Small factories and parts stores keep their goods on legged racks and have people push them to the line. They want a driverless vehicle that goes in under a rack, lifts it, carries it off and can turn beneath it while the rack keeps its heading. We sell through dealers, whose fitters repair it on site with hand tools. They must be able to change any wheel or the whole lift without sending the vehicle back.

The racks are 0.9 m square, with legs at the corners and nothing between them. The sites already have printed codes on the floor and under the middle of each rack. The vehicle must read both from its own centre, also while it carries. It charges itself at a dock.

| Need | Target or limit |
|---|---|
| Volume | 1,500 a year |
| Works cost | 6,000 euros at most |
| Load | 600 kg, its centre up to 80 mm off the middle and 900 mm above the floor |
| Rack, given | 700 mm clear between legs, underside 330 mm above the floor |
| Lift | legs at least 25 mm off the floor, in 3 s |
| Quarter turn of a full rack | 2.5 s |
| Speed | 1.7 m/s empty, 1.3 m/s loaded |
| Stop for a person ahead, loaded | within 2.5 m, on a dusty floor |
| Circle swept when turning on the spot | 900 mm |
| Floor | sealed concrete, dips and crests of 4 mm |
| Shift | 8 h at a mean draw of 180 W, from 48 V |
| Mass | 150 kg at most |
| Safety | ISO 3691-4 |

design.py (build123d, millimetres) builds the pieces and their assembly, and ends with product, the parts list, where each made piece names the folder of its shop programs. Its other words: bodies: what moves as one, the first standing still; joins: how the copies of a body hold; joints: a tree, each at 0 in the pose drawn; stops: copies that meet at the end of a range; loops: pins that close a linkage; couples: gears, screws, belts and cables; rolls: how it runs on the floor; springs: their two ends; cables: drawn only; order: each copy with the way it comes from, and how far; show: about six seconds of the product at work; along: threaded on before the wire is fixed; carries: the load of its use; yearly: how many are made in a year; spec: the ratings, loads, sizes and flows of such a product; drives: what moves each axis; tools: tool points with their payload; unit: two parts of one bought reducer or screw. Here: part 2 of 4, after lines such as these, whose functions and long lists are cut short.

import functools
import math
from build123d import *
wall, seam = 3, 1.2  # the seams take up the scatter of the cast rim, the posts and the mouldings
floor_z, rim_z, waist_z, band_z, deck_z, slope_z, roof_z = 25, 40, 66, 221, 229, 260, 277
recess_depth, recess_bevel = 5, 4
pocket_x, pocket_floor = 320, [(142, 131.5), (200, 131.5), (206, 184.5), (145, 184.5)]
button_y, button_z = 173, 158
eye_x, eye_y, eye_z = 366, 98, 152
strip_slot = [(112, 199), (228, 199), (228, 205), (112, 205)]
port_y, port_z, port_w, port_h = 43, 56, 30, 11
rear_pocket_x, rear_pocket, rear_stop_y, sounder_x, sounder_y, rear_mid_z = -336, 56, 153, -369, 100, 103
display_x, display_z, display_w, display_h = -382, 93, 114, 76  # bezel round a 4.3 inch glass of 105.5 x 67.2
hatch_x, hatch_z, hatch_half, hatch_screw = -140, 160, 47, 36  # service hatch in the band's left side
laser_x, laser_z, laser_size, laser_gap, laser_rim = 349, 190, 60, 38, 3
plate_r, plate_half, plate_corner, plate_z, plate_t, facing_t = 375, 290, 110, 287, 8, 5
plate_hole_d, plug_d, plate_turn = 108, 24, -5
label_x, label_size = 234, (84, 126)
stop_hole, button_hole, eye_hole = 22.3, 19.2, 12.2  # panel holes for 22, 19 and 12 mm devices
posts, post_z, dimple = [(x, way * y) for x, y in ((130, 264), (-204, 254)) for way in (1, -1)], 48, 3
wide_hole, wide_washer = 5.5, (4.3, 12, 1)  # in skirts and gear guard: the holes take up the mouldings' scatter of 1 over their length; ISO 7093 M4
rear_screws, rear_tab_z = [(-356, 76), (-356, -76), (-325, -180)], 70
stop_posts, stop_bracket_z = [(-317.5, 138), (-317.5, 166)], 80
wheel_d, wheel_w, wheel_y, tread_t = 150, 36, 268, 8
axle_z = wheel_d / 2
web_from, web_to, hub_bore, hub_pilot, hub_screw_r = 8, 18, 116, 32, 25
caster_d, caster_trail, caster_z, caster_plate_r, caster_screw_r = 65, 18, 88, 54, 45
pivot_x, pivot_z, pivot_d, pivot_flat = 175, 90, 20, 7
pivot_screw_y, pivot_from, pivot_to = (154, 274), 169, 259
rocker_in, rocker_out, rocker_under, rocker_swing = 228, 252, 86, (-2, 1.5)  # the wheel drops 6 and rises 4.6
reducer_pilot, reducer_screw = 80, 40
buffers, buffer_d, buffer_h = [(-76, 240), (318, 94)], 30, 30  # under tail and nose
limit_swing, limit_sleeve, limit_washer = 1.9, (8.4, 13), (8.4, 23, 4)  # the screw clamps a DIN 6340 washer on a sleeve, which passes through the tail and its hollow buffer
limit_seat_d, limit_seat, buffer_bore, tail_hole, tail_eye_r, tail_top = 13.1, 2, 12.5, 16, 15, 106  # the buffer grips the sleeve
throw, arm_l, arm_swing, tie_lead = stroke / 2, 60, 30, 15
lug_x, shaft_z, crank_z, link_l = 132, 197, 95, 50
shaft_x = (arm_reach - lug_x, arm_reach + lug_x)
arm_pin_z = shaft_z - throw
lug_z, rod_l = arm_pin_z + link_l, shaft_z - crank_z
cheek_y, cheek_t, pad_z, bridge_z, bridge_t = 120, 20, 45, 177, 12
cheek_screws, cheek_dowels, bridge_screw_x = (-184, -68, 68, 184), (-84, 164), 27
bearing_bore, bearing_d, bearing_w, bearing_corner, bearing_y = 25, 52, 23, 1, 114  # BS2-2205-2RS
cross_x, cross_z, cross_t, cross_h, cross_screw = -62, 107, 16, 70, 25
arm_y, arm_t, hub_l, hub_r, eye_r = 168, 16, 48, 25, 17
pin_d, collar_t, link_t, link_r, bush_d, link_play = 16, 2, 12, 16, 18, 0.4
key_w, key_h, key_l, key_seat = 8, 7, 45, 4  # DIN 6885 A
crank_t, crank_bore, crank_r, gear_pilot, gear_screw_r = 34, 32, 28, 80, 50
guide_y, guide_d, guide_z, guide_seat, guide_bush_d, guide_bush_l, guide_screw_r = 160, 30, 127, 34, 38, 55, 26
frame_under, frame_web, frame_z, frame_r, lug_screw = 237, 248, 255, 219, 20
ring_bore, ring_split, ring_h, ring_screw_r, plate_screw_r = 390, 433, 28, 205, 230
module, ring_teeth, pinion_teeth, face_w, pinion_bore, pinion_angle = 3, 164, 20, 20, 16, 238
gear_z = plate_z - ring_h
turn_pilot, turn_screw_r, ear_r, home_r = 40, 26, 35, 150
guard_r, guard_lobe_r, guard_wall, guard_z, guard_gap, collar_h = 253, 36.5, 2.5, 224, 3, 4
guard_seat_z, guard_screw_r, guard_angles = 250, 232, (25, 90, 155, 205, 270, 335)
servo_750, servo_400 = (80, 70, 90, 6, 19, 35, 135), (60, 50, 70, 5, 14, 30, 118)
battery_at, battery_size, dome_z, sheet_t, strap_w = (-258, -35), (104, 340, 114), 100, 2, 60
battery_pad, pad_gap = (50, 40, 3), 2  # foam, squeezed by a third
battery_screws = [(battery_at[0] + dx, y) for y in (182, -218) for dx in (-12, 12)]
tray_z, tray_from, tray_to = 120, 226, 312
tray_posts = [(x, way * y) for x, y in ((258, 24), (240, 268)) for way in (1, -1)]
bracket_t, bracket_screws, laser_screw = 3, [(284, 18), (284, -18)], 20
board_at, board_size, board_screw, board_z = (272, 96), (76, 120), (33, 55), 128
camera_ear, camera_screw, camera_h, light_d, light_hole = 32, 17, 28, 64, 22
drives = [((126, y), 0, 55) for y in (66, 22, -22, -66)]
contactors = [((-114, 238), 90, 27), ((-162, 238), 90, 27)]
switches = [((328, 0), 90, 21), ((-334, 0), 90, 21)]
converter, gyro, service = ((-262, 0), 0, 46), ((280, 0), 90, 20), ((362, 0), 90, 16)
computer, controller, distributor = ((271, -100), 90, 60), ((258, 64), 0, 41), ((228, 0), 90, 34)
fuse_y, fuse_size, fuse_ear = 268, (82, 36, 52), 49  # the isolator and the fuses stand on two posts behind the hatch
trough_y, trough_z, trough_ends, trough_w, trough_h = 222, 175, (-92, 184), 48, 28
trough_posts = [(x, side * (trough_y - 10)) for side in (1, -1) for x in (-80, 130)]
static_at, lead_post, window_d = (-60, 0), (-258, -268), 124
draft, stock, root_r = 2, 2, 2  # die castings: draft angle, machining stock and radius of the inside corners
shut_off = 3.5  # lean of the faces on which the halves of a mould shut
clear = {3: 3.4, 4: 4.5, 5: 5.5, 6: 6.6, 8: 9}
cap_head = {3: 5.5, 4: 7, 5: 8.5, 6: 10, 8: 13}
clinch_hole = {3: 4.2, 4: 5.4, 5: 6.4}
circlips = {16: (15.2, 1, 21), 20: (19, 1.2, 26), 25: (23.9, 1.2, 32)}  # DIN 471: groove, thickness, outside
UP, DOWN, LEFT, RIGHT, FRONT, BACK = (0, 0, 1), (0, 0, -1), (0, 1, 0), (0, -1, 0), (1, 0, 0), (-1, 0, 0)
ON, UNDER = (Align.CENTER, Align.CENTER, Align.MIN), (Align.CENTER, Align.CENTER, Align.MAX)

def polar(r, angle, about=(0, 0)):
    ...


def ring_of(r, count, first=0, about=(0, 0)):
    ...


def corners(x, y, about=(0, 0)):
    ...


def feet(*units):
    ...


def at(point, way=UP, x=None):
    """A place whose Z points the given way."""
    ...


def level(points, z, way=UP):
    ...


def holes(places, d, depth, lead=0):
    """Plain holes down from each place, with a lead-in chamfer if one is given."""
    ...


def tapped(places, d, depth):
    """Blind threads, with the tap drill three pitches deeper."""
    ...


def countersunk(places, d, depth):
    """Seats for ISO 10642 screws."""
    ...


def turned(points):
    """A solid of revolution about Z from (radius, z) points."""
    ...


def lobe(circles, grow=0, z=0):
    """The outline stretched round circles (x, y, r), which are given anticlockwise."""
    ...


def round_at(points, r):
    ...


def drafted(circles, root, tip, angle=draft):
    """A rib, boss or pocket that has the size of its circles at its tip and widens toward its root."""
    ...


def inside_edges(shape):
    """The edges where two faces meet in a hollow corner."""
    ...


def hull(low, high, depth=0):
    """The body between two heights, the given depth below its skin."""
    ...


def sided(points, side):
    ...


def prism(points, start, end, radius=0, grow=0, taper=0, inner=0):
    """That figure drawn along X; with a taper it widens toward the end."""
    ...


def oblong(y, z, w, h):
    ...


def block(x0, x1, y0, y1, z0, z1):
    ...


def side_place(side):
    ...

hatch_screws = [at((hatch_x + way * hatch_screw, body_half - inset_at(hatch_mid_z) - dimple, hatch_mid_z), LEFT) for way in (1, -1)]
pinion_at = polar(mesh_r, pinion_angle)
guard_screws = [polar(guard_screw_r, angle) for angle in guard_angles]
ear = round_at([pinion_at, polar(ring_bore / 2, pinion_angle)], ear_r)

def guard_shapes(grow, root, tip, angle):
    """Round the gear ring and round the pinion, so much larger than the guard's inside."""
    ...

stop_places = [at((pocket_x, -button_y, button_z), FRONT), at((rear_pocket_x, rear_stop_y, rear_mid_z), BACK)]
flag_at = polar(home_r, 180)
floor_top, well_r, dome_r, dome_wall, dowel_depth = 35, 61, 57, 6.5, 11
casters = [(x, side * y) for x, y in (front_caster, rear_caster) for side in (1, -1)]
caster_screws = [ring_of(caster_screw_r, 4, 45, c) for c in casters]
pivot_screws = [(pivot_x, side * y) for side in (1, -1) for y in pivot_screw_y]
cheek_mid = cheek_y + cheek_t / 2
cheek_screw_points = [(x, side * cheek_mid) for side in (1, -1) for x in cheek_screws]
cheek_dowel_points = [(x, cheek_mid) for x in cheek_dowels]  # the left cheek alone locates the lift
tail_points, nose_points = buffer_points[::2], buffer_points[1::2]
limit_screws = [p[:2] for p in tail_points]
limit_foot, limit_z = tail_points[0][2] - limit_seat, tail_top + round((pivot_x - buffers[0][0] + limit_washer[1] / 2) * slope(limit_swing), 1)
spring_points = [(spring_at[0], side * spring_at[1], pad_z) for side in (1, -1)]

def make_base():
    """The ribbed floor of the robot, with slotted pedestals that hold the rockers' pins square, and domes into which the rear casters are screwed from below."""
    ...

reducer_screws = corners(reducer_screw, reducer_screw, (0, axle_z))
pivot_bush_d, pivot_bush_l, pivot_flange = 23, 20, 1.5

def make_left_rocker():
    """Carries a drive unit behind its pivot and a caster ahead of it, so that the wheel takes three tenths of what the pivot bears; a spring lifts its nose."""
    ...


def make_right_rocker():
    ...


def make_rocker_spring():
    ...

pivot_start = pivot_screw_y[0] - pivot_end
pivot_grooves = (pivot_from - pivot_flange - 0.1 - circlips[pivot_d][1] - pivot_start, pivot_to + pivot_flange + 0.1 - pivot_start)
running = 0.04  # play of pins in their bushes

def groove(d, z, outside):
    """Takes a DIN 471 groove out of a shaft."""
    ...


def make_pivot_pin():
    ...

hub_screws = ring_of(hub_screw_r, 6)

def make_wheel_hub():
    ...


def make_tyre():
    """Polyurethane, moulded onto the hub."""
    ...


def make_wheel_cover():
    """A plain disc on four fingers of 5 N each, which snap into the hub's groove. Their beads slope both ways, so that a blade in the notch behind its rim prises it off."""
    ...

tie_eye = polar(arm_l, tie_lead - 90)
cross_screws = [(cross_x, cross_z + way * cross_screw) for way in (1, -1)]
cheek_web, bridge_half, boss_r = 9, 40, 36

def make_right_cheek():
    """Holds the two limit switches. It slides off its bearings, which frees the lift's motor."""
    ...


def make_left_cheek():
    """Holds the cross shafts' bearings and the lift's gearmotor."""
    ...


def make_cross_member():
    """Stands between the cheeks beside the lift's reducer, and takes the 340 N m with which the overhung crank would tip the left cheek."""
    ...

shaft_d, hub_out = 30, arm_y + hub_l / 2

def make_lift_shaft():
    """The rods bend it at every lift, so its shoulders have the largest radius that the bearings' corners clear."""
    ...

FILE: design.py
spacer_l, spacer_d, spacer_bore = arm_y - hub_l / 2 - bearing_y - bearing_w - 0.2, 32, bearing_bore + 0.2  # 0.2 short, so that the ring always seats


def make_spacer():
    with BuildPart() as part:
        Cylinder(spacer_d / 2, spacer_l, align=ON)
        holes([at((0, 0, spacer_l))], spacer_bore, spacer_l)
    return part.part


arm_eyes = [(-arm_l, 0), tie_eye]
arm_lobes = [[(0, 0, hub_r), (*p, eye_r)] for p in arm_eyes]
arm_keyway, crank_key_w, crank_keyway = bearing_bore / 2 + 3.3, 10, crank_bore / 2 + 3.3


def make_lift_arm():
    """A bell crank: one eye lifts, the other takes the tie rod."""
    with BuildPart() as part:
        with BuildSketch() as shape:
            add([lobe(circles) for circles in arm_lobes])
            fillet(shape.vertices().sort_by_distance((-hub_r, -hub_r, 0))[0], 9)
        extrude(amount=arm_t / 2, both=True)
        Cylinder(hub_r - 1, hub_l)
        holes([at((0, 0, hub_l / 2)), at((0, 0, -hub_l / 2), DOWN)], bearing_bore, hub_l, 0.5)
        add(block(-arm_keyway, arm_keyway, -key_w / 2, key_w / 2, -hub_l, hub_l), mode=Mode.SUBTRACT)
        holes(level(arm_eyes, arm_t / 2) + level(arm_eyes, -arm_t / 2, DOWN), pin_d, arm_t, 0.5)
    return part.part


clamp_x, clamp_seat, slit, pilot_l = 26, 9, 2, arm_t / 2 - 0.5
crank_shape = [(clamp_x + 6, -15, 6), (clamp_x + 6, 15, 6), (0, 0, crank_r), (-throw, 0, eye_r), (0, 0, crank_r)]
clamp_screws = [at((clamp_x, clamp_seat, crank_t / 2 + way * 8), LEFT) for way in (1, -1)]


def make_crank():
    """Clamped on the reducer's shaft by two screws across its slit, which hold 490 N m; the key that clocks it lies a quarter turn from the slit."""
    with BuildPart() as part:
        extrude(lobe(crank_shape), crank_t)
        holes([at((0, 0, crank_t)), at((0, 0, 0), DOWN)], crank_bore, crank_t, 0.5)
        holes([at((-throw, 0, crank_t))], pin_d, pilot_l + 0.5, 0.5)
        holes([at((-throw, 0, crank_t))], 8, crank_t)
        add([block(-crank_key_w / 2, crank_key_w / 2, -crank_keyway, 0, 0, crank_t), block(0, 2 * crank_r, -slit / 2, slit / 2, 0, crank_t)], mode=Mode.SUBTRACT)
        holes([place * Pos(0, 0, crank_r) for place in clamp_screws], cap_head[8] + 1, crank_r)
        holes(clamp_screws, clear[8], clamp_seat)
        holes(clamp_screws, 8, 2 * crank_r)
    return part.part


lug_h, lug_half = frame_under - lug_z, 28
lug_shape = [(0, 0, eye_r), (lug_half - 4, 8, 4), (lug_half - 2, lug_h - 2, 2), (2 - lug_half, lug_h - 2, 2), (4 - lug_half, 8, 4)]


def make_lug():
    with BuildPart() as part:
        extrude(lobe(lug_shape), arm_t / 2, both=True)
        holes([at((0, 0, arm_t / 2))], pin_d, arm_t, 0.5)
        holes([at((way * lug_screw, lug_h, 0), LEFT) for way in (1, -1)], 8, lug_h + eye_r)
    return part.part


press, clip_z = 0.06, link_t + 2 * link_play  # interference of the pins, of which 0.024 is left at the limits of pin and H7 bore; where the ring sits beyond the collar
pin_seat, pin_tip, collar_d, pin_lead = arm_t - 0.5, link_t + 4, 22, (0.3, 1)


def make_link_pin():
    """Pressed into an arm or lug up to its collar; a bush runs on the other end."""
    seat, run = (pin_d + press) / 2, (pin_d - running) / 2
    with BuildPart() as part:
        add(turned([(0, -pin_seat), (seat - pin_lead[0], -pin_seat), (seat, pin_lead[1] - pin_seat), (seat, 0), (collar_d / 2, 0), (collar_d / 2, collar_t), (run, collar_t),
                    (run, collar_t + pin_tip - 0.5), (run - 0.5, collar_t + pin_tip), (0, collar_t + pin_tip)]))
        groove(pin_d, collar_t + clip_z, pin_d)
    return part.part


pilot_d = pin_d - 0.02


def screwed_pin(bore):
    """A short pilot, a collar and a journal. An M8 screw draws the collar tight with 28 kN, so that it bears 120 N m before it lifts; the connecting rod gives 54."""
    run, end = (pin_d - running) / 2, collar_t + pin_tip
    with BuildPart() as part:
        add(turned([(bore / 2, -pilot_l), (pilot_d / 2 - 0.5, -pilot_l), (pilot_d / 2, 0.5 - pilot_l), (pilot_d / 2, 0), (collar_d / 2, 0), (collar_d / 2, collar_t), (run, collar_t),
                    (run, end - 0.5), (run - 0.5, end), (bore / 2, end)]))
        groove(pin_d, collar_t + clip_z, pin_d)
    return part.part


def make_drive_pin():
    """The connecting rod runs on two of these: one is screwed to the crank, the other through the left rear arm to the drive stud."""
    return screwed_pin(clear[8])


def make_drive_stud():
    """Carries the left rear link, and is the drive pin's nut."""
    return screwed_pin(8)


def bar(length, waist):
    """A flat rod with an eye for a bush at each end."""
    with BuildPart() as part:
        with BuildSketch() as shape:
            with Locations((length / 2, 0)):
                SlotCenterToCenter(length, waist)
            if waist < 2 * link_r:
                with Locations((0, 0), (length, 0)):
                    Circle(link_r)
                fillet([v for v in shape.vertices() if abs(abs(v.Y) - waist / 2) < 1e-4], 20)
        extrude(amount=link_t)
        holes(level([(0, 0), (length, 0)], link_t), bush_d, link_t, 0.5)
    return part.part


tie_l = shaft_x[1] - shaft_x[0]


def make_link():
    return bar(link_l, 2 * link_r)


def make_tie_rod():
    return bar(tie_l, 20)


def make_connecting_rod():
    return bar(rod_l, 24)


guides = [(0, guide_y), (0, -guide_y)]
guide_screws = [p for g in guides for p in ring_of(guide_screw_r, 4, 45, g)]
bridge_screws = corners(bridge_screw_x, cheek_mid)
camera_screws = [(0, camera_ear), (0, -camera_ear)]
bridge_size, bridge_end = (2 * bridge_half - 8, 2 * (guide_y + 28)), 54  # its ends are narrower, to pass the rear arms


def make_bridge():
    """Ties the cheeks together, and carries the guide bushes and the two code cameras, back to back."""
    with BuildPart() as part:
        with BuildSketch() as shape:
            half = [(bridge_size[0] / 2, cheek_y + cheek_t + 2), (bridge_end / 2, cheek_y + cheek_t + 14), (bridge_end / 2, bridge_size[1] / 2)]
            right = [(x, -y) for x, y in reversed(half)] + half
            Polygon(*right, *[(-x, -y) for x, y in right], align=None)
            fillet(shape.vertices(), 10)
        extrude(amount=bridge_t)
        holes(level(guides, bridge_t), guide_bush_d, bridge_t, 0.5)
        holes(level(guide_screws, bridge_t), 5, bridge_t)
        holes(level(camera_screws, bridge_t), 4, bridge_t)
        holes(level(bridge_screws, bridge_t), clear[8], bridge_t)
    return part.part


guide_l, guide_thread = frame_under + guide_seat - guide_z, 20


def make_guide_rod():
    with BuildPart() as part:
        Cylinder(guide_d / 2, guide_l, align=ON)
        chamfer(part.edges().filter_by(GeomType.CIRCLE), 0.5)
        tapped([at((0, 0, guide_l))], 8, guide_thread)
    return part.part


# ---------------------------------------------------------------- lift frame and turntable
lugs = [(way * lug_x, side * arm_y) for way in (-1, 1) for side in (1, -1)]
lug_screws = [(x + way * lug_screw, y) for x, y in lugs for way in (1, -1)]
ring_screws = ring_of(ring_screw_r, 12, 15)
turn_screws = ring_of(turn_screw_r, 4, 45, pinion_at)
frame_top, guide_boss_r, guide_boss_z = frame_z + stock, 23, frame_under + guide_seat + 9
lug_pads = [round_at(lug_screws[2 * k:2 * k + 2], 11) for k in range(4)]
frame_pads = [[(0, side * guide_y, guide_boss_r), (0, side * 196, 16)] for side in (1, -1)] + [[(*pinion_at, 33)]]
lug_slots = [oblong(x, y, 2 * lug_half + 14, arm_t + 0.3) for x, y in lugs]  # they set the lugs in line with the arms
frame_windows = [[(0, 0, plate_hole_d / 2 + 2)]] + [[(*polar(128, angle), 40)] for angle in (0, 43, 137, 223, 317)]
guard_ears, guard_seat_d = [round_at([polar(ring_screw_r, angle), screw], 7) for angle, screw in zip(guard_angles, guard_screws)], 22
frame_clamps, frame_feet, foot_r = corners(60, 150), ring_of(176, 2, 20), 7  # holes that hold the casting down on the mill, and feet on which it lies upside down


def rod_cores():
    return [drafted([(*g, guide_d / 2 - stock - 1)], frame_under - stock, frame_under + guide_seat - stock) for g in guides]


@functools.cache
def frame_casting():
    """It parts at its top face."""
    with BuildPart() as part:
        add(drafted([(0, 0, frame_r)], frame_top, frame_under + 1))
        add(drafted([(0, 0, ring_bore / 2 - 6)], frame_under + 1, frame_web, 5), mode=Mode.SUBTRACT)
        add([drafted(circles, frame_top, frame_under + 3) for circles in [ear] + guard_ears])
        add([drafted([(0, side * 64, 6), (0, side * guide_y, 6)], frame_web, frame_under + 1) for side in (1, -1)])
        add([drafted(circles, frame_top, frame_under - stock) for circles in lug_pads + frame_pads])
        add([drafted([circle], frame_top, guide_boss_z + stock) for circle in round_at(guides, guide_boss_r) + round_at(frame_feet, foot_r)])
        add(rod_cores(), mode=Mode.SUBTRACT)
        add([drafted(circles, frame_under - stock, frame_top) for circles in frame_windows + [[(*pinion_at, turn_pilot / 2 - stock - 1)]]], mode=Mode.SUBTRACT)
        fillet(inside_edges(part.part), root_r)
    return part.part


def make_lift_frame():
    """A dished ring under the slewing ring, with an ear for the turntable's gearmotor. Its middle stands up as the ring's pilot."""
    with BuildPart() as part:
        add(frame_casting())
        add(block(-350, 350, -350, 350, frame_z, frame_top) - Solid.make_cylinder(ring_bore / 2 - 0.05, 300), mode=Mode.SUBTRACT)
        add([Solid.extrude(lobe(circles, 8, frame_under).face(), (0, 0, -stock)) for circles in frame_pads], mode=Mode.SUBTRACT)
        add([block(x0, x1, y0, y1, frame_under - stock, frame_under) for (x0, y0), _, (x1, y1), _ in lug_slots], mode=Mode.SUBTRACT)
        holes(level(guides + frame_feet, guide_boss_z + stock), 2 * guide_boss_r + 4, stock)
        holes(level(frame_clamps, frame_top), clear[6], frame_top - frame_web)
        holes(level(guides, frame_under, DOWN), guide_d + 0.02, guide_seat, 0.5)
        countersunk(level(guides, guide_boss_z), 8, guide_boss_z - frame_under)
        holes([at((*pinion_at, frame_under), DOWN)], turn_pilot, frame_z - frame_under, 0.5)
        for points, d, seat in ((lug_screws, 8, 9), (turn_screws, 5, 6)):
            holes(level(points, frame_z), clear[d], frame_z - frame_under)
            holes(level(points, frame_top), cap_head[d] + 1.5, seat + stock)
        holes(level(guard_screws, frame_z), guard_seat_d, frame_z - guard_seat_z)
        for points, d in ((ring_screws, 8), (guard_screws, 4)):
            holes(level(points, frame_z), d, frame_z - frame_under)
        holes([at((*flag_at, frame_top))], 12, frame_top - frame_web)
    return part.part


backlash = 0.15


def gear(teeth, first=0):
    """An involute wheel of 20 degrees, with a tooth at the angle first."""
    r = module * teeth / 2
    base, root, tip = r * math.cos(math.radians(20)), r - 1.25 * module, r + module
    involute = lambda radius: math.degrees(math.tan(math.acos(base / radius)) - math.acos(base / radius))
    half = lambda radius: 90 / teeth - math.degrees(backlash / 2 / r) + involute(r) - involute(max(radius, base))
    low = max(base, root)
    flank = [low + (tip - low) * (k / 4) ** 1.5 for k in range(5)]
    with BuildSketch() as sketch:
        with BuildLine():
            edges = []
            for k in range(teeth):
                a = first + 360 * k / teeth
                for way in (1, -1):
                    points = [polar(radius, a + way * half(radius)) for radius in flank]
                    edges.append(Edge.make_spline([Vector(p) for p in points]) if teeth < 50 else Edge.make_three_point_arc(*points[::2]))
                    if root < low:
                        edges.append(Edge.make_line(polar(root, a + way * half(low)), points[0]))
                edges.append(Edge.make_three_point_arc(*[polar(tip, a + way * half(tip)) for way in (-1, 0, 1)]))
                edges.append(Edge.make_three_point_arc(polar(root, a + half(low)), polar(root, a + 180 / teeth), polar(root, a + 360 / teeth - half(low))))
            add(edges)
        make_face()
    return sketch.sketch


pinion_key_w, pinion_keyway = 5, pinion_bore / 2 + 2.3


def make_pinion():
    with BuildPart() as part:
        extrude(gear(pinion_teeth), face_w)
        holes([at((0, 0, face_w)), at((0, 0, 0), DOWN)], pinion_bore, face_w, 0.5)
        add(block(0, pinion_keyway, -pinion_key_w / 2, pinion_key_w / 2, 0, face_w), mode=Mode.SUBTRACT)
    return part.part


washer_d, washer_t = 26, 4


def make_end_washer():
    with BuildPart() as part:
        Cylinder(washer_d / 2, washer_t, align=ON)
        countersunk([at((0, 0, washer_t))], 5, washer_t)
    return part.part


guard_top, guard_lid, guard_rib, guard_draft, guard_blend = plate_z - 1.5, 2, 8, 1, 1.5
guard_tab_z = guard_seat_z + guard_wall


def guard_rooms(grow=0):
    """What is open from below: the skirt under its rib, and the hood over the pinion."""
    rooms = [guard_shapes(grow, guard_z - 1, top + grow, guard_draft)[k] for k, top in enumerate((guard_seat_z, guard_top - guard_lid))]
    return [room.fillet(guard_blend + grow, room.edges().group_by(Axis.Z)[-1]) for room in rooms]


def guard_window(grow=0):
    """The hood's walls end on this cone, which leans more than the well."""
    return drafted([(0, 0, guard_r - 1.8 + grow)], guard_top + 1, guard_tab_z, shut_off)


def guard_well():
    """What is open from above, where the gear ring goes in."""
    with BuildPart() as part:
        add(guard_shapes(0, guard_top + 1, guard_tab_z, guard_draft)[0])
        fillet(part.edges().group_by(Axis.Z)[0], guard_blend)
        add(guard_shapes(guard_wall, guard_z, guard_top, guard_draft)[1] - guard_window(), mode=Mode.SUBTRACT)
    return part.part


def make_gear_guard():
    """Rides on the lift frame and shuts in the gear ring, the pinion and the lift's opening at every height."""
    with BuildPart() as part:
        add(guard_shapes(guard_wall, guard_z, guard_top, guard_draft))
        add([*guard_rooms(), guard_well()], mode=Mode.SUBTRACT)
        with BuildSketch(Plane.XY.offset(guard_seat_z)):
            Circle(guard_r - guard_rib)
            add([lobe([(*screw, 7), (*polar(guard_r, angle), 12)]) for angle, screw in zip(guard_angles, guard_screws)], mode=Mode.SUBTRACT)
        extrude(amount=guard_wall, mode=Mode.SUBTRACT)
        holes(level(guard_screws, guard_tab_z), wide_hole, guard_wall)
    return part.part


# ---------------------------------------------------------------- sheet metal, contacts and boards
def folded(points, t, start, end):
    """A sheet whose middle runs through (x, z) points with square bends of inside radius t, from one y to another."""
    def side(way):
        steps = [(Vector(b) - Vector(a)).normalized() for a, b in zip(points, points[1:])]
        normals = [Vector(-s.Y, s.X) * (way * t / 2) for s in steps]
        turns = [a.cross(b).Z * way for a, b in zip(steps, steps[1:])]
        inner = [Vector(p) + a + b for p, a, b in zip(points[1:], normals, normals[1:])]
        return [Vector(points[0]) + normals[0], *inner, Vector(points[-1]) + normals[-1]], [(p, t if turn > 0 else 2 * t) for p, turn in zip(inner, turns)]
    (one, bends), (other, more) = side(1), side(-1)
    with BuildPart() as part:
        with BuildSketch(Plane.XZ.offset(-start)) as shape:
            with BuildLine():
                Polyline(*one, *reversed(other), close=True)
            make_face()
            for point, radius in bends + more:
                fillet(shape.vertices().sort_by_distance(point)[0], radius)
        extrude(amount=end - start, dir=LEFT)
    return part.part


tray_top = tray_z + sheet_t
tray_path = [(tray_from + sheet_t / 2, tray_z + 14), (tray_from + sheet_t / 2, tray_z + sheet_t / 2), (tray_to, tray_z + sheet_t / 2)]
tray_half = [(tray_to, 172), (254, 204), (254, 264), (243, 277), (231, 277), (231, 156), (tray_from - 6, 156)]  # its wings reach over the rockers
board_screws = corners(*board_screw, board_at)


def make_tray():
    """Carries the computer, the safety board and the laser."""
    with BuildPart() as part:
        add(folded(tray_path, sheet_t, -280, 280))
        with BuildSketch():
            Polygon(*tray_half, *[(x, -y) for x, y in reversed(tray_half)], align=None)
        extrude(amount=200, mode=Mode.INTERSECT)
        for points, d in ((tray_posts, clear[6]), (board_screws, clinch_hole[3]), (feet(computer) + bracket_screws, clinch_hole[4])):
            holes(level(points, tray_top), d, sheet_t)
    return part.part


bracket_path = [(274, tray_top + bracket_t / 2), (308, tray_top + bracket_t / 2), (308, laser_z - bracket_t / 2), (laser_x + 28, laser_z - bracket_t / 2)]
laser_screws = corners(laser_screw, laser_screw, (laser_x, 0))


def make_laser_bracket():
    with BuildPart() as part:
        add(folded(bracket_path, bracket_t, -29, 29))
        holes(level(bracket_screws, tray_top + bracket_t) + level(laser_screws, laser_z), clear[4], bracket_t)
    return part.part


stop_bracket_x = rear_pocket_x + wall + bracket_t / 2
stop_bracket_path = [(stop_bracket_x, rear_mid_z + 18), (stop_bracket_x, stop_bracket_z + bracket_t / 2), (stop_posts[0][0] + 6.5, stop_bracket_z + bracket_t / 2)]


def make_stop_bracket():
    """The rear stop button is clamped through it, so that a blow goes to the base and not into the panel."""
    with BuildPart() as part:
        add(folded(stop_bracket_path, bracket_t, stop_posts[0][1] - 7, stop_posts[1][1] + 7))
        holes([stop_places[1]], stop_hole, wall + bracket_t)
        holes(level(stop_posts, stop_bracket_z + bracket_t), clear[6], bracket_t)
    return part.part


trough_path = [(x * (trough_w - sheet_t) / 2, z) for x, z in ((-1, trough_h), (-1, sheet_t / 2), (1, sheet_t / 2), (1, trough_h))]
trough_l, trough_x = trough_ends[1] - trough_ends[0], sum(trough_ends) / 2

def make_lead_trough():
    """Leads the harness past the lift and over a drive unit; ties go through the pairs of slots, and it has screw holes for either side. Y runs along the robot."""
    with BuildPart() as part:
        add(folded(trough_path, sheet_t, -trough_l / 2, trough_l / 2))
        holes(level([(y - trough_y, side * (x - trough_x)) for x, y in trough_posts[:2] for side in (1, -1)], sheet_t), clear[6], sheet_t)
        with BuildSketch():
            with GridLocations(22, 70, 2, 4):
                SlotOverall(8, 3, rotation=90)
        extrude(amount=sheet_t, mode=Mode.SUBTRACT)
    return part.part


cradle_half = battery_size[0] / 2 + 0.5 + sheet_t / 2
cradle_path = [(-cradle_half, 20), (-cradle_half, sheet_t / 2), (cradle_half, sheet_t / 2), (cradle_half, 20)]
battery_holes = [(x - battery_at[0], y - battery_at[1]) for x, y in battery_screws]
strap_ends = (battery_holes[2][1] - 10, battery_holes[0][1] + 10)


def make_battery_tray():
    """A channel from dome to dome, with a tongue for the screws at each end; with the covers off, it slides out backward with battery and strap."""
    with BuildPart() as part:
        add(folded(cradle_path, sheet_t, -battery_size[1] / 2 + 10, battery_size[1] / 2 - 10))
        add(block(-strap_w / 2, strap_w / 2, *strap_ends, 0, sheet_t))
        holes(level(battery_holes, sheet_t), clear[6], sheet_t)
    return part.part


strap_half, strap_top = battery_size[1] / 2 + 0.5 + sheet_t / 2, battery_size[2] + pad_gap + sheet_t / 2
strap_path = [(strap_ends[0], sheet_t / 2), (-strap_half, sheet_t / 2), (-strap_half, strap_top), (strap_half, strap_top), (strap_half, sheet_t / 2), (strap_ends[1], sheet_t / 2)]


def make_battery_strap():
    """X runs across the robot."""
    with BuildPart() as part:
        add(folded(strap_path, sheet_t, -strap_w / 2, strap_w / 2))
        holes(level([(y, x) for x, y in battery_holes], sheet_t), clear[6], sheet_t)
    return part.part


type_t = 0.5


def make_type_plate():
    with BuildPart() as part:
        with BuildSketch():
            RectangleRounded(label_size[0] - 2, label_size[1] - 2, 2)
        extrude(amount=type_t)
    return part.part


contact_size, pilot_size = (20, 6, 8, 21), (9, 4, 4, 13)  # head, its height, thread, shank


def contact(head, height, d, shank):
    with BuildPart() as part:
        add(turned([(0, -shank), (d / 2 - 0.7, -shank), (d / 2, 0.7 - shank), (d / 2, 0), (head / 2, 0), (head / 2, height - 1), (head / 2 - 1, height), (0, height)]))
    return part.part


def make_charge_contact():
    return contact(*contact_size)


def make_pilot_contact():
    return contact(*pilot_size)


pcb_t = 1.6
# The safety board's JST sockets, by rows: series and pins. Only the four of the stop chain and the two of the lights are alike, and may change places.
plug_series = {"ZH": (1.5, 4.5), "PH": (2, 6), "PUD": (1, 9), "EH": (2.5, 6), "XH": (2.5, 7), "VH": (3.96, 11)}  # length a pin, height
plug_rows = {(31, 0): {"laser": ("PUD", 10), "front stop": ("XH", 4), "right light": ("XH", 3), "release": ("EH", 4), "front bumper": ("XH", 4), "left light": ("XH", 3), "reset": ("XH", 2)},
             (-31, 0): {"drives": ("XH", 6), "rear bumper": ("XH", 4), "sounder": ("EH", 2), "pilot": ("ZH", 2), "rear stop": ("XH", 4), "charge coil": ("VH", 3), "main coil": ("PH", 4)},
             (0, -53): {"low": ("EH", 3), "high": ("PH", 3), "computer": ("VH", 4)}, (0, 53): {"supply": ("VH", 2), "controller": ("PUD", 24)}}
board_plugs = {}
for middle, row in plug_rows.items():
    widths = [plug_series[series][0] * count + 4.4 for series, count in row.values()]
    board_plugs.update({name: (polar(sum(widths[:k]) + (widths[k] - sum(widths)) / 2, 90 if middle[0] else 0, middle), *kind) for k, (name, kind) in enumerate(row.items())})
lamp_plug_x = 24


def make_safety_board():
    with BuildPart() as part:
        Box(*board_size, pcb_t, align=ON)
        holes(level(corners(*board_screw), pcb_t), 3.2, pcb_t)
    return part.part


def make_ring_light():
    with BuildPart() as part:
        Cylinder(light_d / 2, pcb_t, align=ON)
        holes([at((0, 0, pcb_t))], light_hole, pcb_t)
        holes(level(corners(camera_screw, camera_screw), pcb_t), 3.2, pcb_t)
    return part.part


# ---------------------------------------------------------------- standard parts
def socket(z, across, depth):
    with BuildSketch(Plane.XY.offset(z)) as sketch:
        RegularPolygon(across / 2, 6, major_radius=False)
    extrude(sketch.sketch, -depth, mode=Mode.SUBTRACT)


def shank(d, length):
    tip = min(0.12 * d, 0.6)
    return [(0, -length), (d / 2 - tip, -length), (d / 2, tip - length)]


@functools.cache
def make_cap_screw(d, length):
    r = cap_head[d] / 2
    with BuildPart() as part:
        add(turned([*shank(d, length), (d / 2, 0), (r, 0), (r, 0.9 * d), (0.9 * r, d), (0, d)]))
        socket(d, {3: 2.5, 4: 3, 5: 4, 6: 5, 8: 6}[d], 0.55 * d)
    return part.part


@functools.cache
def make_sunk_screw(d, length):
    with BuildPart() as part:
        add(turned([*shank(d, length), (d / 2, -0.62 * d), (1.12 * d, 0), (0, 0)]))
        socket(0, {5: 3, 8: 5}[d], 0.44 * d)
    return part.part


@functools.cache
def make_button_screw(d, length):
    r, h = {4: 3.8, 6: 5.25}[d], 0.55 * d
    with BuildPart() as part:
        add(turned([*shank(d, length), (d / 2, 0), (r, 0), (r, 0.15 * h), (0.9 * r, 0.4 * h), (0.45 * r, h), (0, h)]))
        socket(h, {4: 2.5, 6: 4}[d] - 0.2, 0.6 * h)
    return part.part


def make_tapping_screw():
    return turned([(0, -13), (0.35, -13), (1.75, -10.2), (1.75, 0), (3.3, 0), (3.3, 1.7), (2.25, 2.9), (0, 2.9)])


def make_dowel():
    with BuildPart() as part:
        Cylinder(3, 20, align=ON)
        chamfer(part.edges().filter_by(GeomType.CIRCLE), 0.6)
    return part.part


def make_nut(d, across, height):
    with BuildPart() as part:
        with BuildSketch():
            RegularPolygon(across / 2, 6, major_radius=False)
            Circle(d / 2, mode=Mode.SUBTRACT)
        extrude(amount=height)
    return part.part


def make_sleeve(bore, d, length):
    """A washer, a plain bush or a bearing's ring."""
    return turned([(bore / 2, 0), (d / 2, 0), (d / 2, length), (bore / 2, length)])


def make_pivot_bush():
    r = pivot_bush_d / 2
    return turned([(pivot_d / 2, -pivot_bush_l + pivot_flange), (r, -pivot_bush_l + pivot_flange), (r, 0), (15, 0), (15, pivot_flange), (pivot_d / 2, pivot_flange)])


def make_bearing_inner():
    with BuildPart() as part:
        add(make_sleeve(bearing_bore, 33.6, bearing_w))
        chamfer(part.edges().filter_by(GeomType.CIRCLE).group_by(SortBy.RADIUS)[0], bearing_corner)
    return part.part


def make_bearing_outer():
    return turned([(17, 0.3), (22, 0.3), (22, 0), (bearing_d / 2, 0), (bearing_d / 2, bearing_w), (22, bearing_w), (22, bearing_w - 0.3), (17, bearing_w - 0.3)])


def make_circlip(d):
    root, t, outside = circlips[d]
    with BuildPart() as part:
        add(make_sleeve(root, outside, t))
        add(block(0, outside, -1, 1, 0, t), mode=Mode.SUBTRACT)
    return part.part


def make_key():
    with BuildPart() as part:
        with BuildSketch():
            SlotOverall(key_l, key_w)
        extrude(amount=key_h)
    return part.part


def make_clinch_nut():
    return turned([(2, -0.9), (2.7, -0.9), (2.7, 0), (3.95, 0), (3.95, 2), (2, 2)])


def make_post(length):
    """A hexagon standoff, M6, with a stud below."""
    with BuildPart() as part:
        with BuildSketch():
            RegularPolygon(5, 6, major_radius=False)
        extrude(amount=length)
        add(turned([*shank(6, 9), (3, 0), (0, 0)]))
        holes([at((0, 0, length))], 6, 12)
    return part.part


def make_buffer():
    return turned([*shank(6, 9), (3, 0), (buffer_d / 2, 0), (buffer_d / 2, buffer_h), (0, buffer_h)])


# ---------------------------------------------------------------- bought drive units
def flange(side, z0, z1):
    """A servo's square section with clipped corners."""
    with BuildSketch(Plane.XY.offset(z0)) as sketch:
        Rectangle(side, side)
        Circle(side * 0.66, mode=Mode.INTERSECT)
    extrude(sketch.sketch, z1 - z0)


def servo_screws(size):
    return ring_of(size[2] / 2, 4, 45)


def servo_plugs(size):
    """Where the power and brake lead, and the encoder's, leave the motor."""
    return [(size[0] / 2 + 14, 0, z - size[6]) for z in (40, 14)]


servo_flange = 8


def rotor(size, gap=0):
    """Half the section of shaft, magnet drum and brake hub."""
    r, drum, tail = size[4] / 2 + gap, size[0] / 4 + gap, 12 - size[6] - gap
    return [(0, tail), (r - 3, tail), (r - 3, 46 - size[6] - gap), (drum, 46 - size[6] - gap), (drum, gap - 18), (r, gap - 18), (r, size[5] - 0.5), (r - 0.5, size[5]), (0, size[5])]


def make_servo(size):
    side, spigot, _, bolt, _, _, length = size
    with BuildPart() as part:
        flange(side, 24 - length, 0)
        flange(side - 6, -length, 24 - length)
        with Locations(*[(*polar(size[2] / 2 + 3, 45 + 90 * k), -servo_flange) for k in range(4)]):
            Cylinder(cap_head[bolt] / 2 + 4, length, align=UNDER, mode=Mode.SUBTRACT)
        Cylinder(spigot / 2 - 0.01, 3, align=ON)
        add([block(0, x, -plug_half, plug_half, z - plug_half, z + plug_half) for x, _, z in servo_plugs(size)])
        add(turned(rotor(size, 0.2)), mode=Mode.SUBTRACT)
        holes(level(servo_screws(size), 0), clear[bolt], servo_flange)
    return part.part


def make_servo_shaft(size):
    with BuildPart() as part:
        add(turned(rotor(size)))
        add(block(0, size[4] / 2 + 2, -2.5, 2.5, 8, size[5] - 2))
    return part.part


def make_sun(size):
    """A reducer's input: the keyed hub that takes the motor's shaft."""
    with BuildPart() as part:
        add(turned([(size[4] / 2, 6), (size[4] / 2 + 5, 6), (size[4] / 2 + 5, size[5] + 4), (0, size[5] + 4), (0, size[5] + 0.5), (size[4] / 2, size[5] + 0.5)]))
        add(block(0, size[4] / 2 + 2.3, -2.5, 2.5, 5, size[5]), mode=Mode.SUBTRACT)
    return part.part


def motor_end(size, z):
    """A reducer's seat for its motor, and the room for its input."""
    seat = at((0, 0, z), DOWN)
    holes([seat], size[1], 4, 0.5)
    holes([seat], size[4] + 10.2, size[5] + 6)
    holes(level(servo_screws(size), z, DOWN), size[3], 14)


wheel_motor_z, lift_motor_z, turn_motor_z = -33, -120, -80  # the motors' faces, from each reducer's own
wheel_out = wheel_y + web_from - rocker_in
wheel_carrier = 6.3


def make_wheel_reducer():
    with BuildPart() as part:
        with BuildSketch():
            RectangleRounded(100, 100, 10)
        extrude(amount=-16)
        flange(servo_750[0], wheel_motor_z, -16)
        Cylinder(reducer_pilot / 2 - 0.01, wheel_out - 4, align=ON)
        holes([at((0, 0, wheel_out - 4))], 64.2, wheel_out - 4 - wheel_carrier + 0.2)
        holes(level(corners(reducer_screw, reducer_screw), 0), 8, 14)
        motor_end(servo_750, wheel_motor_z)
    return part.part


def make_wheel_output():
    with BuildPart() as part:
        add(turned([(0, wheel_carrier), (32, wheel_carrier), (32, wheel_out), (hub_pilot / 2 - 0.01, wheel_out), (hub_pilot / 2 - 0.01, wheel_out + 5), (0, wheel_out + 5)]))
        holes(level(hub_screws, wheel_out), 6, 14)
    return part.part


crank_y = arm_y + arm_t / 2 - crank_t


def make_lift_reducer():
    with BuildPart() as part:
        add(turned([(0, -100), (45, -100), (45, -72), (57, -68), (57, 0), (gear_pilot / 2 - 0.01, 0), (gear_pilot / 2 - 0.01, cheek_t - 2), (0, cheek_t - 2)]))
        flange(servo_400[0] + 2, lift_motor_z, -100)
        holes([at((0, 0, cheek_t))], 40.1, cheek_t - lift_motor_z - servo_400[5] - 4.3)
        holes(level(ring_of(gear_screw_r, 4, 45), 0), 8, 18)
        motor_end(servo_400, lift_motor_z)
    return part.part


def output_shaft(start, collar, shoulder, d, end, key):
    with BuildPart() as part:
        add(turned([(0, start), (collar / 2, start), (collar / 2, shoulder), (d / 2 - 0.005, shoulder), (d / 2 - 0.005, end - 0.5), (d / 2 - 0.5, end), (0, end)]))
        add(block(0, d / 2 + (3 if key > 6 else 2), -key / 2, key / 2, shoulder + 1, end - 1))
    return part.part


def make_lift_output():
    return output_shaft(lift_motor_z + servo_400[5] + 4.5, 40, crank_y - cheek_y, crank_bore, crank_y - cheek_y + crank_t - 0.5, crank_key_w)


turn_end = gear_z - frame_under + face_w - 0.5


def make_turn_reducer():
    with BuildPart() as part:
        add(turned([(0, -58), (31, -58), (31, 0), (turn_pilot / 2 - 0.01, 0), (turn_pilot / 2 - 0.01, 8), (0, 8)]))
        flange(servo_400[0] + 2, turn_motor_z, -58)
        holes([at((0, 0, 8))], 22.1, 8 - turn_motor_z - servo_400[5] - 4.3)
        holes(level(ring_of(turn_screw_r, 4, 45), 0), 5, 12)
        motor_end(servo_400, turn_motor_z)
    return part.part


def make_turn_output():
    with BuildPart() as part:
        add(output_shaft(turn_motor_z + servo_400[5] + 4.5, 22, gear_z - frame_under, pinion_bore, turn_end, pinion_key_w))
        holes([at((0, 0, turn_end))], 5, 14)
    return part.part


race = ring_split / 2


def make_slewing_inner():
    with BuildPart() as part:
        add(turned([(ring_bore / 2 + 0.5, 0), (race - 0.1, 0), (race - 0.1, 12), (race - 3.6, 16), (race - 0.1, 20), (race - 0.1, ring_h), (ring_bore / 2, ring_h), (ring_bore / 2, 0.5)]))
        holes(level(ring_screws, ring_h), clear[8], ring_h)
        holes(level(ring_screws, ring_h), 14, 9)
        with Locations(at((ring_bore / 2 + 1, 0, 16), BACK)):
            Cone(4, 3, 11, align=ON)  # grease nipple
    return part.part


def make_slewing_outer():
    with BuildPart() as part:
        extrude(gear(ring_teeth, pinion_angle - plate_turn + 180 / ring_teeth), face_w)
        Cylinder(module * ring_teeth / 2 - 5, ring_h, align=ON)
        add(turned([(0, 0), (race + 0.1, 0), (race + 0.1, 8.1), (race - 3.4, 12), (race + 0.1, 15.9), (race + 0.1, ring_h), (0, ring_h)]), mode=Mode.SUBTRACT)
        holes(level(ring_of(plate_screw_r, 8), ring_h), 8, 18)
    return part.part


def make_guide_bush():
    with BuildPart() as part:
        with BuildSketch():
            Rectangle(50, 50)
            Circle(32, mode=Mode.INTERSECT)
        extrude(amount=8)
        with Locations((0, 0, 1 - bridge_t)):
            Cylinder(guide_bush_d / 2 - 0.03, guide_bush_l, align=ON)
        holes([at((0, 0, guide_bush_l + 1 - bridge_t))], guide_d + 0.08, guide_bush_l, 1)
        holes(level(ring_of(guide_screw_r, 4, 45), 8), clear[5], 8)
    return part.part


caster_plate = 9


def make_caster_plate():
    with BuildPart() as part:
        Cylinder(caster_plate_r, caster_plate, align=UNDER)
        holes(level(ring_of(caster_screw_r, 4, 45), 0), clear[8], caster_plate)
        holes([at((0, 0, 0))], 50.1, caster_plate)
    return part.part


def make_caster_fork():
    """The swivel; the twin wheels run on either side of its blade."""
    axle = caster_d / 2 - caster_z
    with BuildPart() as part:
        add(turned([(0, -19), (34, -19), (36, -17), (36, -caster_plate - 0.2), (25, -caster_plate - 0.2), (25, -1), (0, -1)]))
        with BuildSketch(Plane.XZ):
            add(lobe([(-caster_trail, axle, 15), (26, -20, 3), (-30, -20, 3)]))
            with Locations((-caster_trail, axle)):
                Circle(7.55, mode=Mode.SUBTRACT)
        extrude(amount=6.8, both=True)
    return part.part


def make_caster_wheels():
    r = caster_d / 2
    half = [(7.5, 7), (r - 2, 7), (r, 9), (r, 22), (r - 2, 24), (r - 9, 24), (r - 10, 22), (0, 22)]
    return turned([*[(x, -z) for x, z in reversed(half)], *half])


ear_t = 3


def ears(half, width, d=4):
    """A foot along X with a hole for a screw at each end."""
    with BuildSketch() as sketch:
        RectangleRounded(2 * half + d + 6, width, 3)
        with Locations((half, 0), (-half, 0)):
            Circle(clear[d] / 2, mode=Mode.SUBTRACT)
    extrude(sketch.sketch, ear_t)


def case(length, width, height, radius=3):
    with BuildSketch() as sketch:
        RectangleRounded(length, width, radius)
    extrude(sketch.sketch, height)


drive_h, drive_plugs = 92, (-36, -12, 36, 12)  # plugs on top: motor, encoder, bus, supply
drive_port = (56, 10, 46)  # the plug in front: encoder signals out, brake release in


def make_servo_drive():
    with BuildPart() as part:
        ears(drives[0][2], 28)
        case(100, 30, drive_h - 10)
        with Locations(*[(x, 16, 3) for x in range(-42, 43, 12)]):
            Box(3, 6, drive_h - 16, align=ON)
        with Locations(*[(x, 0, drive_h - 10) for x in drive_plugs]):
            Box(22, 16, 10, align=ON)
        with Locations(at(drive_port, FRONT)):
            Box(8, 14, 8, align=UNDER)
    return part.part


contactor_h = 62


def make_contactor():
    with BuildPart() as part:
        ears(contactors[0][2], 22)
        Cylinder(20, contactor_h - 10, align=ON)
        with Locations((10, 0, contactor_h - 10), (-10, 0, contactor_h - 10)):
            Cylinder(5, 10, align=ON)
        with Locations((0, 12, contactor_h - 10)):
            Box(10, 7, 6, align=ON)
    return part.part


fuse_studs = {"main": (-22, -8), "control": (-6, -8), "control return": (6, -8), "battery return": (-30, 11), "battery": (-14, 11), "charge return": (2, 11), "main return": (32, 11)}
fuse_place = Pos(hatch_x, fuse_y, hatch_z)
fuse_pillars = [fuse_place.inverse() * place * Pos(0, 0, -wall) for place in hatch_screws]
isolator_place = at((-14, fuse_size[1] / 2, fuse_size[2] / 2), LEFT)


def isolator_shaft():
    """A square that ends in the switch's cam."""
    return block(-4, 4, -4, 4, -6, 0) + block(-7, 7, -7, 7, -10, -6)


def make_fuse_holder():
    """The isolator's handle and the fuses' lid face the hatch, which is screwed to two pillars; the leads leave below."""
    with BuildPart() as part:
        ears(fuse_ear, 16, 6)
        case(*fuse_size)
        add(block(6, 29, 0, fuse_size[1] / 2 + 7, 4, fuse_size[2] - 4))
        with Locations(*fuse_pillars):
            Cylinder(4.5, 16, align=UNDER)
        holes(fuse_pillars, 4, 10)
        add(isolator_place * isolator_shaft(), mode=Mode.SUBTRACT)
        with Locations(*level(fuse_studs.values(), 0)):
            Cylinder(5, 6, align=UNDER)
    return part.part


def make_isolator_handle():
    """A padlock goes through its grip."""
    with BuildPart() as part:
        add(isolator_shaft())
        Cylinder(16, 2, align=ON)
        Box(6, 30, 11, align=ON)
        holes([at((3, 9, 6.5), FRONT)], 5, 6)
    return part.part


distributor_h, distributor_ways, distributor_inlets = 36, [(x, 9) for x in (21, 7, -7, -21)], [(21, -9), (7, -9)]


def make_distributor():
    """Two bus bars in an insulating case, with a fused plug for each drive; X runs across the robot."""
    with BuildPart() as part:
        ears(distributor[2], 16)
        case(58, 36, distributor_h - 8)
        with Locations(*level(distributor_ways + distributor_inlets, distributor_h - 8)):
            Box(12, 16, 8, align=ON)
    return part.part


controller_h, controller_plug, controller_ports = 58, (-40, 15), [(-42, -16, z) for z in (46, 32)]  # the board's lead, and one to each wheel's drive


def make_safety_controller():
    with BuildPart() as part:
        ears(controller[2], 24)
        case(72, 45, controller_h)
        with Locations((*controller_plug, controller_h)):
            Box(12, 14, 30, align=UNDER)
        with Locations(*[at(p, BACK) for p in controller_ports]):
            Box(10, 12, 8, align=UNDER)
    return part.part


def make_converter():
    with BuildPart() as part:
        ears(converter[2], 40)
        case(82, 48, 22)
        with Locations(*[(-8, y, 22) for y in range(-20, 21, 8)]):
            Box(62, 2, 5, align=ON)
        with Locations((32, 0, 22)):
            Box(12, 46, 10, align=ON)
    return part.part


def make_pressure_switch():
    """The air tube goes on the nipple on top, the lead on the plug beside it."""
    with BuildPart() as part:
        ears(switches[0][2], 14)
        Cylinder(15, 18, align=ON)
        with Locations((7, 0, 18)):
            Cylinder(2.5, 8, align=ON)
        with Locations((-6, 0, 18)):
            Box(8, 12, 8, align=ON)
    return part.part


def make_gyro():
    with BuildPart() as part:
        ears(gyro[2], 20)
        case(30, 30, 14)
        with Locations((0, 0, 14)):
            Box(12, 8, 6, align=ON)
    return part.part


def make_service_port():
    """Two sockets that look out through the front skirt; X runs across the robot."""
    with BuildPart() as part:
        ears(service[2], 16)
        add(block(-port_y, port_y, -14, -8, 0, 16))
        for side in (1, -1):
            add(block(side * (port_y - 16), side * (port_y + 16), -21, 8, 0, 18))
            add(block(side * (port_y - 11), side * (port_y + 11), -21, -10, port_z - pad_z - 3, port_z - pad_z + 3), mode=Mode.SUBTRACT)
            add(block(side * (port_y - 9), side * (port_y + 9), -20, -10, port_z - pad_z - 0.8, port_z - pad_z + 0.8))
    return part.part


computer_h, computer_plugs = 48, [(x, y) for y in (28, -28) for x in range(-32, 33, 16)]


def make_computer():
    """Fanless, with its plugs and the radio's two stub antennas on top; X runs across the robot."""
    with BuildPart() as part:
        ears(computer[2], 30)
        case(110, 76, computer_h - 8)
        with Locations(*[(x, 0, computer_h - 8) for x in range(-32, 33, 8)]):
            Box(2.5, 36, 6, align=ON)
        with Locations(*level(computer_plugs, computer_h - 8)):
            Box(13, 13, 8, align=ON)
        with Locations((46, 0, computer_h - 8), (-46, 0, computer_h - 8)):
            Cone(4.5, 3.5, 50, align=ON)
    return part.part


battery_poles = [(41, battery_size[1] / 2 + 30, z) for z in (82, 66)]  # where the leads leave the pack's touch-proof plug
battery_plug = (-41, -battery_size[1] / 2 - 10, 30)


def make_battery():
    with BuildPart() as part:
        Box(*battery_size, align=ON)
        fillet(part.edges(), 4)
        with Locations(at((Vector(battery_poles[0]) + battery_poles[1]) / 2, LEFT)):
            Box(16, 37, 32, align=UNDER)
        with Locations(at(battery_plug, RIGHT)):
            Cylinder(6.5, 14, align=UNDER)
    return part.part


laser_body_h, laser_h = 41, 85


def make_laser_body():
    with BuildPart() as part:
        case(laser_size, laser_size, laser_body_h, 8)
        holes(level(corners(laser_screw, laser_screw), 0, DOWN), 4, 8)
        add(block(-laser_size / 2 - 8, 0, -14, 14, 8, 22))
    return part.part


def make_laser_hood():
    with BuildPart() as part:
        add(turned([(0, laser_body_h), (29, laser_body_h), (29, laser_body_h + 2), (27, laser_body_h + 3), (25, laser_h - 6), (25.5, laser_h - 6), (25.5, laser_h - 1), (24.5, laser_h), (0, laser_h)]))
    return part.part


def make_code_camera():
    with BuildPart() as part:
        with BuildSketch():
            RectangleRounded(20, 2 * camera_ear + 10, 3)
        extrude(amount=ear_t)
        case(46, 46, camera_h - 5)
        with Locations(*corners(camera_screw, camera_screw)):
            Cylinder(3, camera_h, align=ON)
        Cylinder(9, camera_h + 14, align=ON)
        add(block(0, 31, -8, 8, 5, 17))
        holes([at((0, 0, camera_h + 14))], 13, 1.5)
        holes(level(corners(camera_screw, camera_screw), camera_h), 3, 8)
        holes(level(camera_screws, ear_t), clear[4], ear_t)
    return part.part


stop_depth, button_depth, eye_depth = 24, 26, 22  # behind the panel's face


def make_stop_body():
    return turned([(0, -stop_depth), (11, -stop_depth), (11, 0), (25, 0), (25, 1), (14, 1.5), (14, 9), (9.1, 9), (9.1, 2), (0, 2)])


def make_stop_head():
    with BuildPart() as part:
        add(turned([(0, 2), (9, 2), (9, 13), (18, 13), (18, 19), (16.5, 27), (0, 28)]))
        fillet(part.edges().filter_by(GeomType.CIRCLE).sort_by(Axis.Z)[-1], 3)
    return part.part


def make_push_button():
    return turned([(0, -button_depth), (9.5, -button_depth), (9.5, 0), (11.5, 0), (11.5, 0.8), (10, 2), (7.6, 2), (7.6, -3), (0, -3)])


def make_button_cap():
    return turned([(0, -3), (7.5, -3), (7.5, 1.6), (0, 2)])


def make_sounder():
    with BuildPart() as part:
        add(turned([(0, -stop_depth + 2), (11, -stop_depth + 2), (11, 0), (15, 0), (14, 6), (0, 6)]))
        holes(level(ring_of(8, 8) + [(0, 0)], 6), 3, 3)
    return part.part


def make_front_camera():
    return turned([(0, -eye_depth), (6, -eye_depth), (6, 0), (7.4, 0), (7.4, 2), (4, 2), (3.5, 1), (0, 1.6)])


def make_display():
    with BuildPart() as part:
        with BuildSketch():
            RectangleRounded(display_w, display_h, 3)
        extrude(amount=3)
        add([block(-display_w / 2 + 3, display_w / 2 - 3, -display_h / 2 + 3, display_h / 2 - 3, -16, 0)])
        add(block(-display_w / 2 + 9, display_w / 2 - 9, -display_h / 2 + 10, display_h / 2 - 10, 2.5, 3), mode=Mode.SUBTRACT)
    return part.part


def led_strip(side):
    """Flexible LED tape, stuck behind the panel's slot."""
    with BuildPart() as part:
        add(prism(sided(strip_slot, side), 280, 400, 0, 2.5))
        add(hull(190, 215, recess_depth + wall), mode=Mode.INTERSECT)
        add(hull(189, 216, recess_depth + wall + 2), mode=Mode.SUBTRACT)
    return part.part


def make_left_led_strip():
    return led_strip(1)


def make_right_led_strip():
    return led_strip(-1)


proximity_l = 50


def make_proximity_switch():
    """Its face is at the top."""
    return turned([(0, -proximity_l), (6, -proximity_l), (6, 0), (0, 0)])


def make_battery_pad():
    with BuildPart() as part:
        Box(*battery_pad, align=ON)
    return part.part


def make_camera_window():
    with BuildPart() as part:
        Cylinder(window_d / 2, 3, align=ON)
    return part.part


# The turntable motor's two leads leave the sides of their plugs and make nested loops: diameter, distance from the motor's axis, stand-off, rise and span of each.
# Fully raised, they stay under the band's lug.
turn_loops, plug_half = ((8, 35, 25, 32, 66), (4, 41.5, 14, 58, 81)), 9


def make_lead_tie():
    """Holds the fixed ends of those loops to their post."""
    bundle = [(*lead_post, 5.78), *[(pinion_at[0] - plug_half - out - span, pinion_at[1] - aside, d / 2 + 0.1) for d, aside, out, _, span in turn_loops[::-1]]]
    with BuildPart() as part:
        extrude(lobe(bundle, 1.2), 4.8)
        with Locations((lead_post[0] - 8, lead_post[1])):
            Box(4, 5, 4.8, align=ON)
        extrude(lobe(bundle), 4.8, mode=Mode.SUBTRACT)
    return part.part


def make_static_strap():
    with BuildPart() as part:
        add(folded([(8, -1), (-12, -1), (-12, -floor_z)], 2, -8, 8))
        holes([at((0, 0, 0))], clear[4], 2)
    return part.part


# ---------------------------------------------------------------- where things stand
SIDES = (1, -1)
outward = lambda side: (0, side, 0)
across = lambda point, y, side, x=None: at((point[0], y, point[1]), outward(side), x)
unit_place = lambda unit, z=pad_z: Pos(*unit[0], z) * Rot(0, 0, unit[1])
under = lambda place, depth: place * at((0, 0, -depth), DOWN)

wheel_reducers = [across((0, axle_z), side * rocker_in, side) for side in SIDES]
wheel_motors = [place * Pos(0, 0, wheel_motor_z) for place in wheel_reducers]
hubs = [across((0, axle_z), side * wheel_y, side) for side in SIDES]
pivots = [across((pivot_x, pivot_z), side * pivot_start, side, UP) for side in SIDES]
caster_axles = [(x - caster_trail, y, caster_d / 2) for x, y in casters]

lowered = (math.cos(math.radians(arm_swing)), 0, math.sin(math.radians(arm_swing)))
shafts = [at((x, 0, shaft_z), RIGHT, lowered) for x in shaft_x]
arm_corners = [(k, side) for k in (0, 1) for side in SIDES]  # rear left, rear right, front left, front right
lift_pins = [(-lug_x, arm_pin_z), (lug_x, arm_pin_z)]
tie_pins = [polar(arm_l, tie_lead - 90 + arm_swing, (x, shaft_z)) for x in shaft_x]
crank_pin = (-lug_x, crank_z - throw)
arm_in, arm_out, float_t = arm_y - arm_t / 2, arm_y + arm_t / 2, collar_t + link_play
arm_pins = [across(lift_pins[k], side * arm_in, -side, UP) for k, side in arm_corners]
lug_pins = [place * Pos(link_l, 0, 0) for place in arm_pins]
tie_pin_places = [across(tie_pins[k], side * arm_out, side) for k, side in arm_corners]
rod_pins = [across(p, arm_out, 1, UP) for p in (crank_pin, lift_pins[0])]
all_pins = arm_pins + lug_pins + tie_pin_places + rod_pins
lift_reducer = across((-lug_x, crank_z), cheek_y, 1, UP)
crank_place = across((-lug_x, crank_z), crank_y, 1, UP)
turn_reducer = Pos(*pinion_at, frame_under)
small_motors = [lift_reducer * Pos(0, 0, lift_motor_z), turn_reducer * Pos(0, 0, turn_motor_z) * Rot(0, 0, -90)]
pinion_turn = Rot(0, 0, pinion_angle - 180)
table = Rot(0, 0, plate_turn)
bridge_top, plate_top = bridge_z + bridge_t, plate_z + plate_t
cameras = [at((0, 0, bridge_top)), at((0, 0, bridge_z), DOWN)]
button_places = [at((pocket_x, button_y, button_z), FRONT), side_place(1), side_place(-1)]
eye_places = [at((eye_x, side * eye_y, eye_z), FRONT) for side in SIDES]
limit_face, home_face = arm_in - 2, plate_z - 4.8  # 2 from the arm, 1.5 from the flag
strap_z = dome_z + sheet_t
post_lengths = {"Cover post": band_z - wall - post_z, "Roof post": roof_z - dimple - wall - band_z, "Tray post": tray_z - pad_z, "Fuse post": hatch_z - pad_z, "Panel post": rear_tab_z - pad_z,
                "Stop post": stop_bracket_z - pad_z, "Lead post": 100, "Trough post": trough_z - pad_z}

if __name__ == "__main__":
    def each(piece, places):
        return [place * piece for place in places]

    assembly = Compound(children=[
        Pos() * make_base(),  # Base-1
        *each(make_caster_plate(), level(casters, caster_z)),  # Caster plate
        *each(make_caster_fork(), level(casters, caster_z)),  # Caster fork
        *each(make_caster_wheels(), [at(p, LEFT) for p in caster_axles]),  # Caster wheels
        *each(make_cap_screw(8, 20), level(sum(caster_screws, []), caster_z - caster_plate, DOWN)),  # Caster screw
        *each(make_buffer(), [at(p) for p in nose_points]),  # Buffer
        *each(make_sleeve(buffer_bore, buffer_d, buffer_h), [at(p) for p in tail_points]),  # Tail buffer
        *each(make_sleeve(*limit_sleeve, limit_z - limit_foot), level(limit_screws, limit_foot)),  # Limit sleeve
        *each(make_sleeve(*limit_washer), level(limit_screws, limit_z)),  # Limit washer
        *each(make_cap_screw(8, 90), level(limit_screws, limit_z + limit_washer[2])),  # Limit screw
        *each(make_rocker_spring(), [at(p) for p in spring_points]),  # Rocker spring
        Pos(*static_at, floor_z) * make_static_strap(),  # Static strap-1
        at((*static_at, floor_z - 2), DOWN) * make_button_screw(4, 8),  # Strap screw-1
        Pos() * make_left_rocker(),  # Left rocker-1
        Pos() * make_right_rocker(),  # Right rocker-1
        *each(make_pivot_bush(), [across((pivot_x, pivot_z), side * y, side * way) for side in SIDES for y, way in ((pivot_from, -1), (pivot_to, 1))]),  # Pivot bush
        *each(make_pivot_pin(), pivots),  # Pivot pin
        *each(make_circlip(pivot_d), [place * Pos(0, 0, z) for place in pivots for z in pivot_grooves]),  # Pivot ring
        *each(make_cap_screw(8, 30), level(pivot_screws, pivot_z + pivot_flat)),  # Pivot screw
        *each(make_wheel_reducer(), wheel_reducers),  # Wheel reducer
        *each(make_wheel_output(), wheel_reducers),  # Wheel reducer output
        *each(make_sun(servo_750), wheel_motors),  # Wheel reducer input
        *each(make_cap_screw(8, 35), [across(p, side * rocker_out, side) for side in SIDES for p in reducer_screws]),  # Reducer screw
        *each(make_servo(servo_750), wheel_motors),  # Wheel motor
        *each(make_servo_shaft(servo_750), wheel_motors),  # Wheel motor shaft
        *each(make_cap_screw(6, 20), [place * p for place in wheel_motors for p in level(servo_screws(servo_750), -servo_flange, DOWN)]),  # Wheel motor screw
        *each(make_wheel_hub(), hubs),  # Wheel hub
        *each(make_tyre(), hubs),  # Tyre
        *each(make_cap_screw(6, 20), [place * p for place in hubs for p in level(hub_screws, web_to)]),  # Hub screw
        *each(make_wheel_cover(), [place * Pos(0, 0, wheel_w) for place in hubs]),  # Wheel cover
        *each(make_dowel(), level(cheek_dowel_points, pad_z - dowel_depth)),  # Dowel
        at((0, cheek_y, 0), RIGHT) * make_left_cheek(),  # Left cheek-1
        at((0, -cheek_y, 0), RIGHT) * make_right_cheek(),  # Right cheek-1
        *each(make_cap_screw(8, 25), level(cheek_screw_points, floor_z + 9, DOWN)),  # Cheek screw

        Pos(cross_x, 0, cross_z) * make_cross_member(),  # Cross member-1
        *each(make_cap_screw(8, 35), [across(p, side * (cheek_y + cheek_t), side) for side in SIDES for p in cross_screws]),  # Cross screw
        *each(make_bearing_outer(), [across((shaft_x[k], shaft_z), side * bearing_y, side) for k, side in arm_corners]),  # Bearing outer
        *each(make_bearing_inner(), [across((shaft_x[k], shaft_z), side * bearing_y, side) for k, side in arm_corners]),  # Bearing inner
        *each(make_lift_shaft(), shafts),  # Lift shaft
        *each(make_spacer(), [across((shaft_x[k], shaft_z), side * (bearing_y + bearing_w), side) for k, side in arm_corners]),  # Spacer
        *each(make_key(), [shafts[k] * Rot(0, 0, turn) * at((bearing_bore / 2 - key_seat, 0, -side * arm_y), FRONT, UP) for k, side in arm_corners for turn in (0, 180)]),  # Key
        *each(make_lift_arm(), [shafts[k] * Pos(0, 0, -side * arm_y) for k, side in arm_corners]),  # Lift arm
        *each(make_circlip(bearing_bore), [across((shaft_x[k], shaft_z), side * (hub_out + 0.05), side) for k, side in arm_corners]),  # Shaft ring
        *each(make_drive_pin(), rod_pins),  # Drive pin
        arm_pins[0] * make_drive_stud(),  # Drive stud-1
        *each(make_cap_screw(8, 45), [place * Pos(0, 0, collar_t + pin_tip) for place in rod_pins]),  # Pin screw
        *each(make_link_pin(), all_pins[1:-2]),  # Link pin
        *each(make_link(), [place * Pos(0, 0, float_t) for place in arm_pins]),  # Link
        *each(make_tie_rod(), [place * Pos(0, 0, float_t) for place in tie_pin_places[:2]]),  # Tie rod
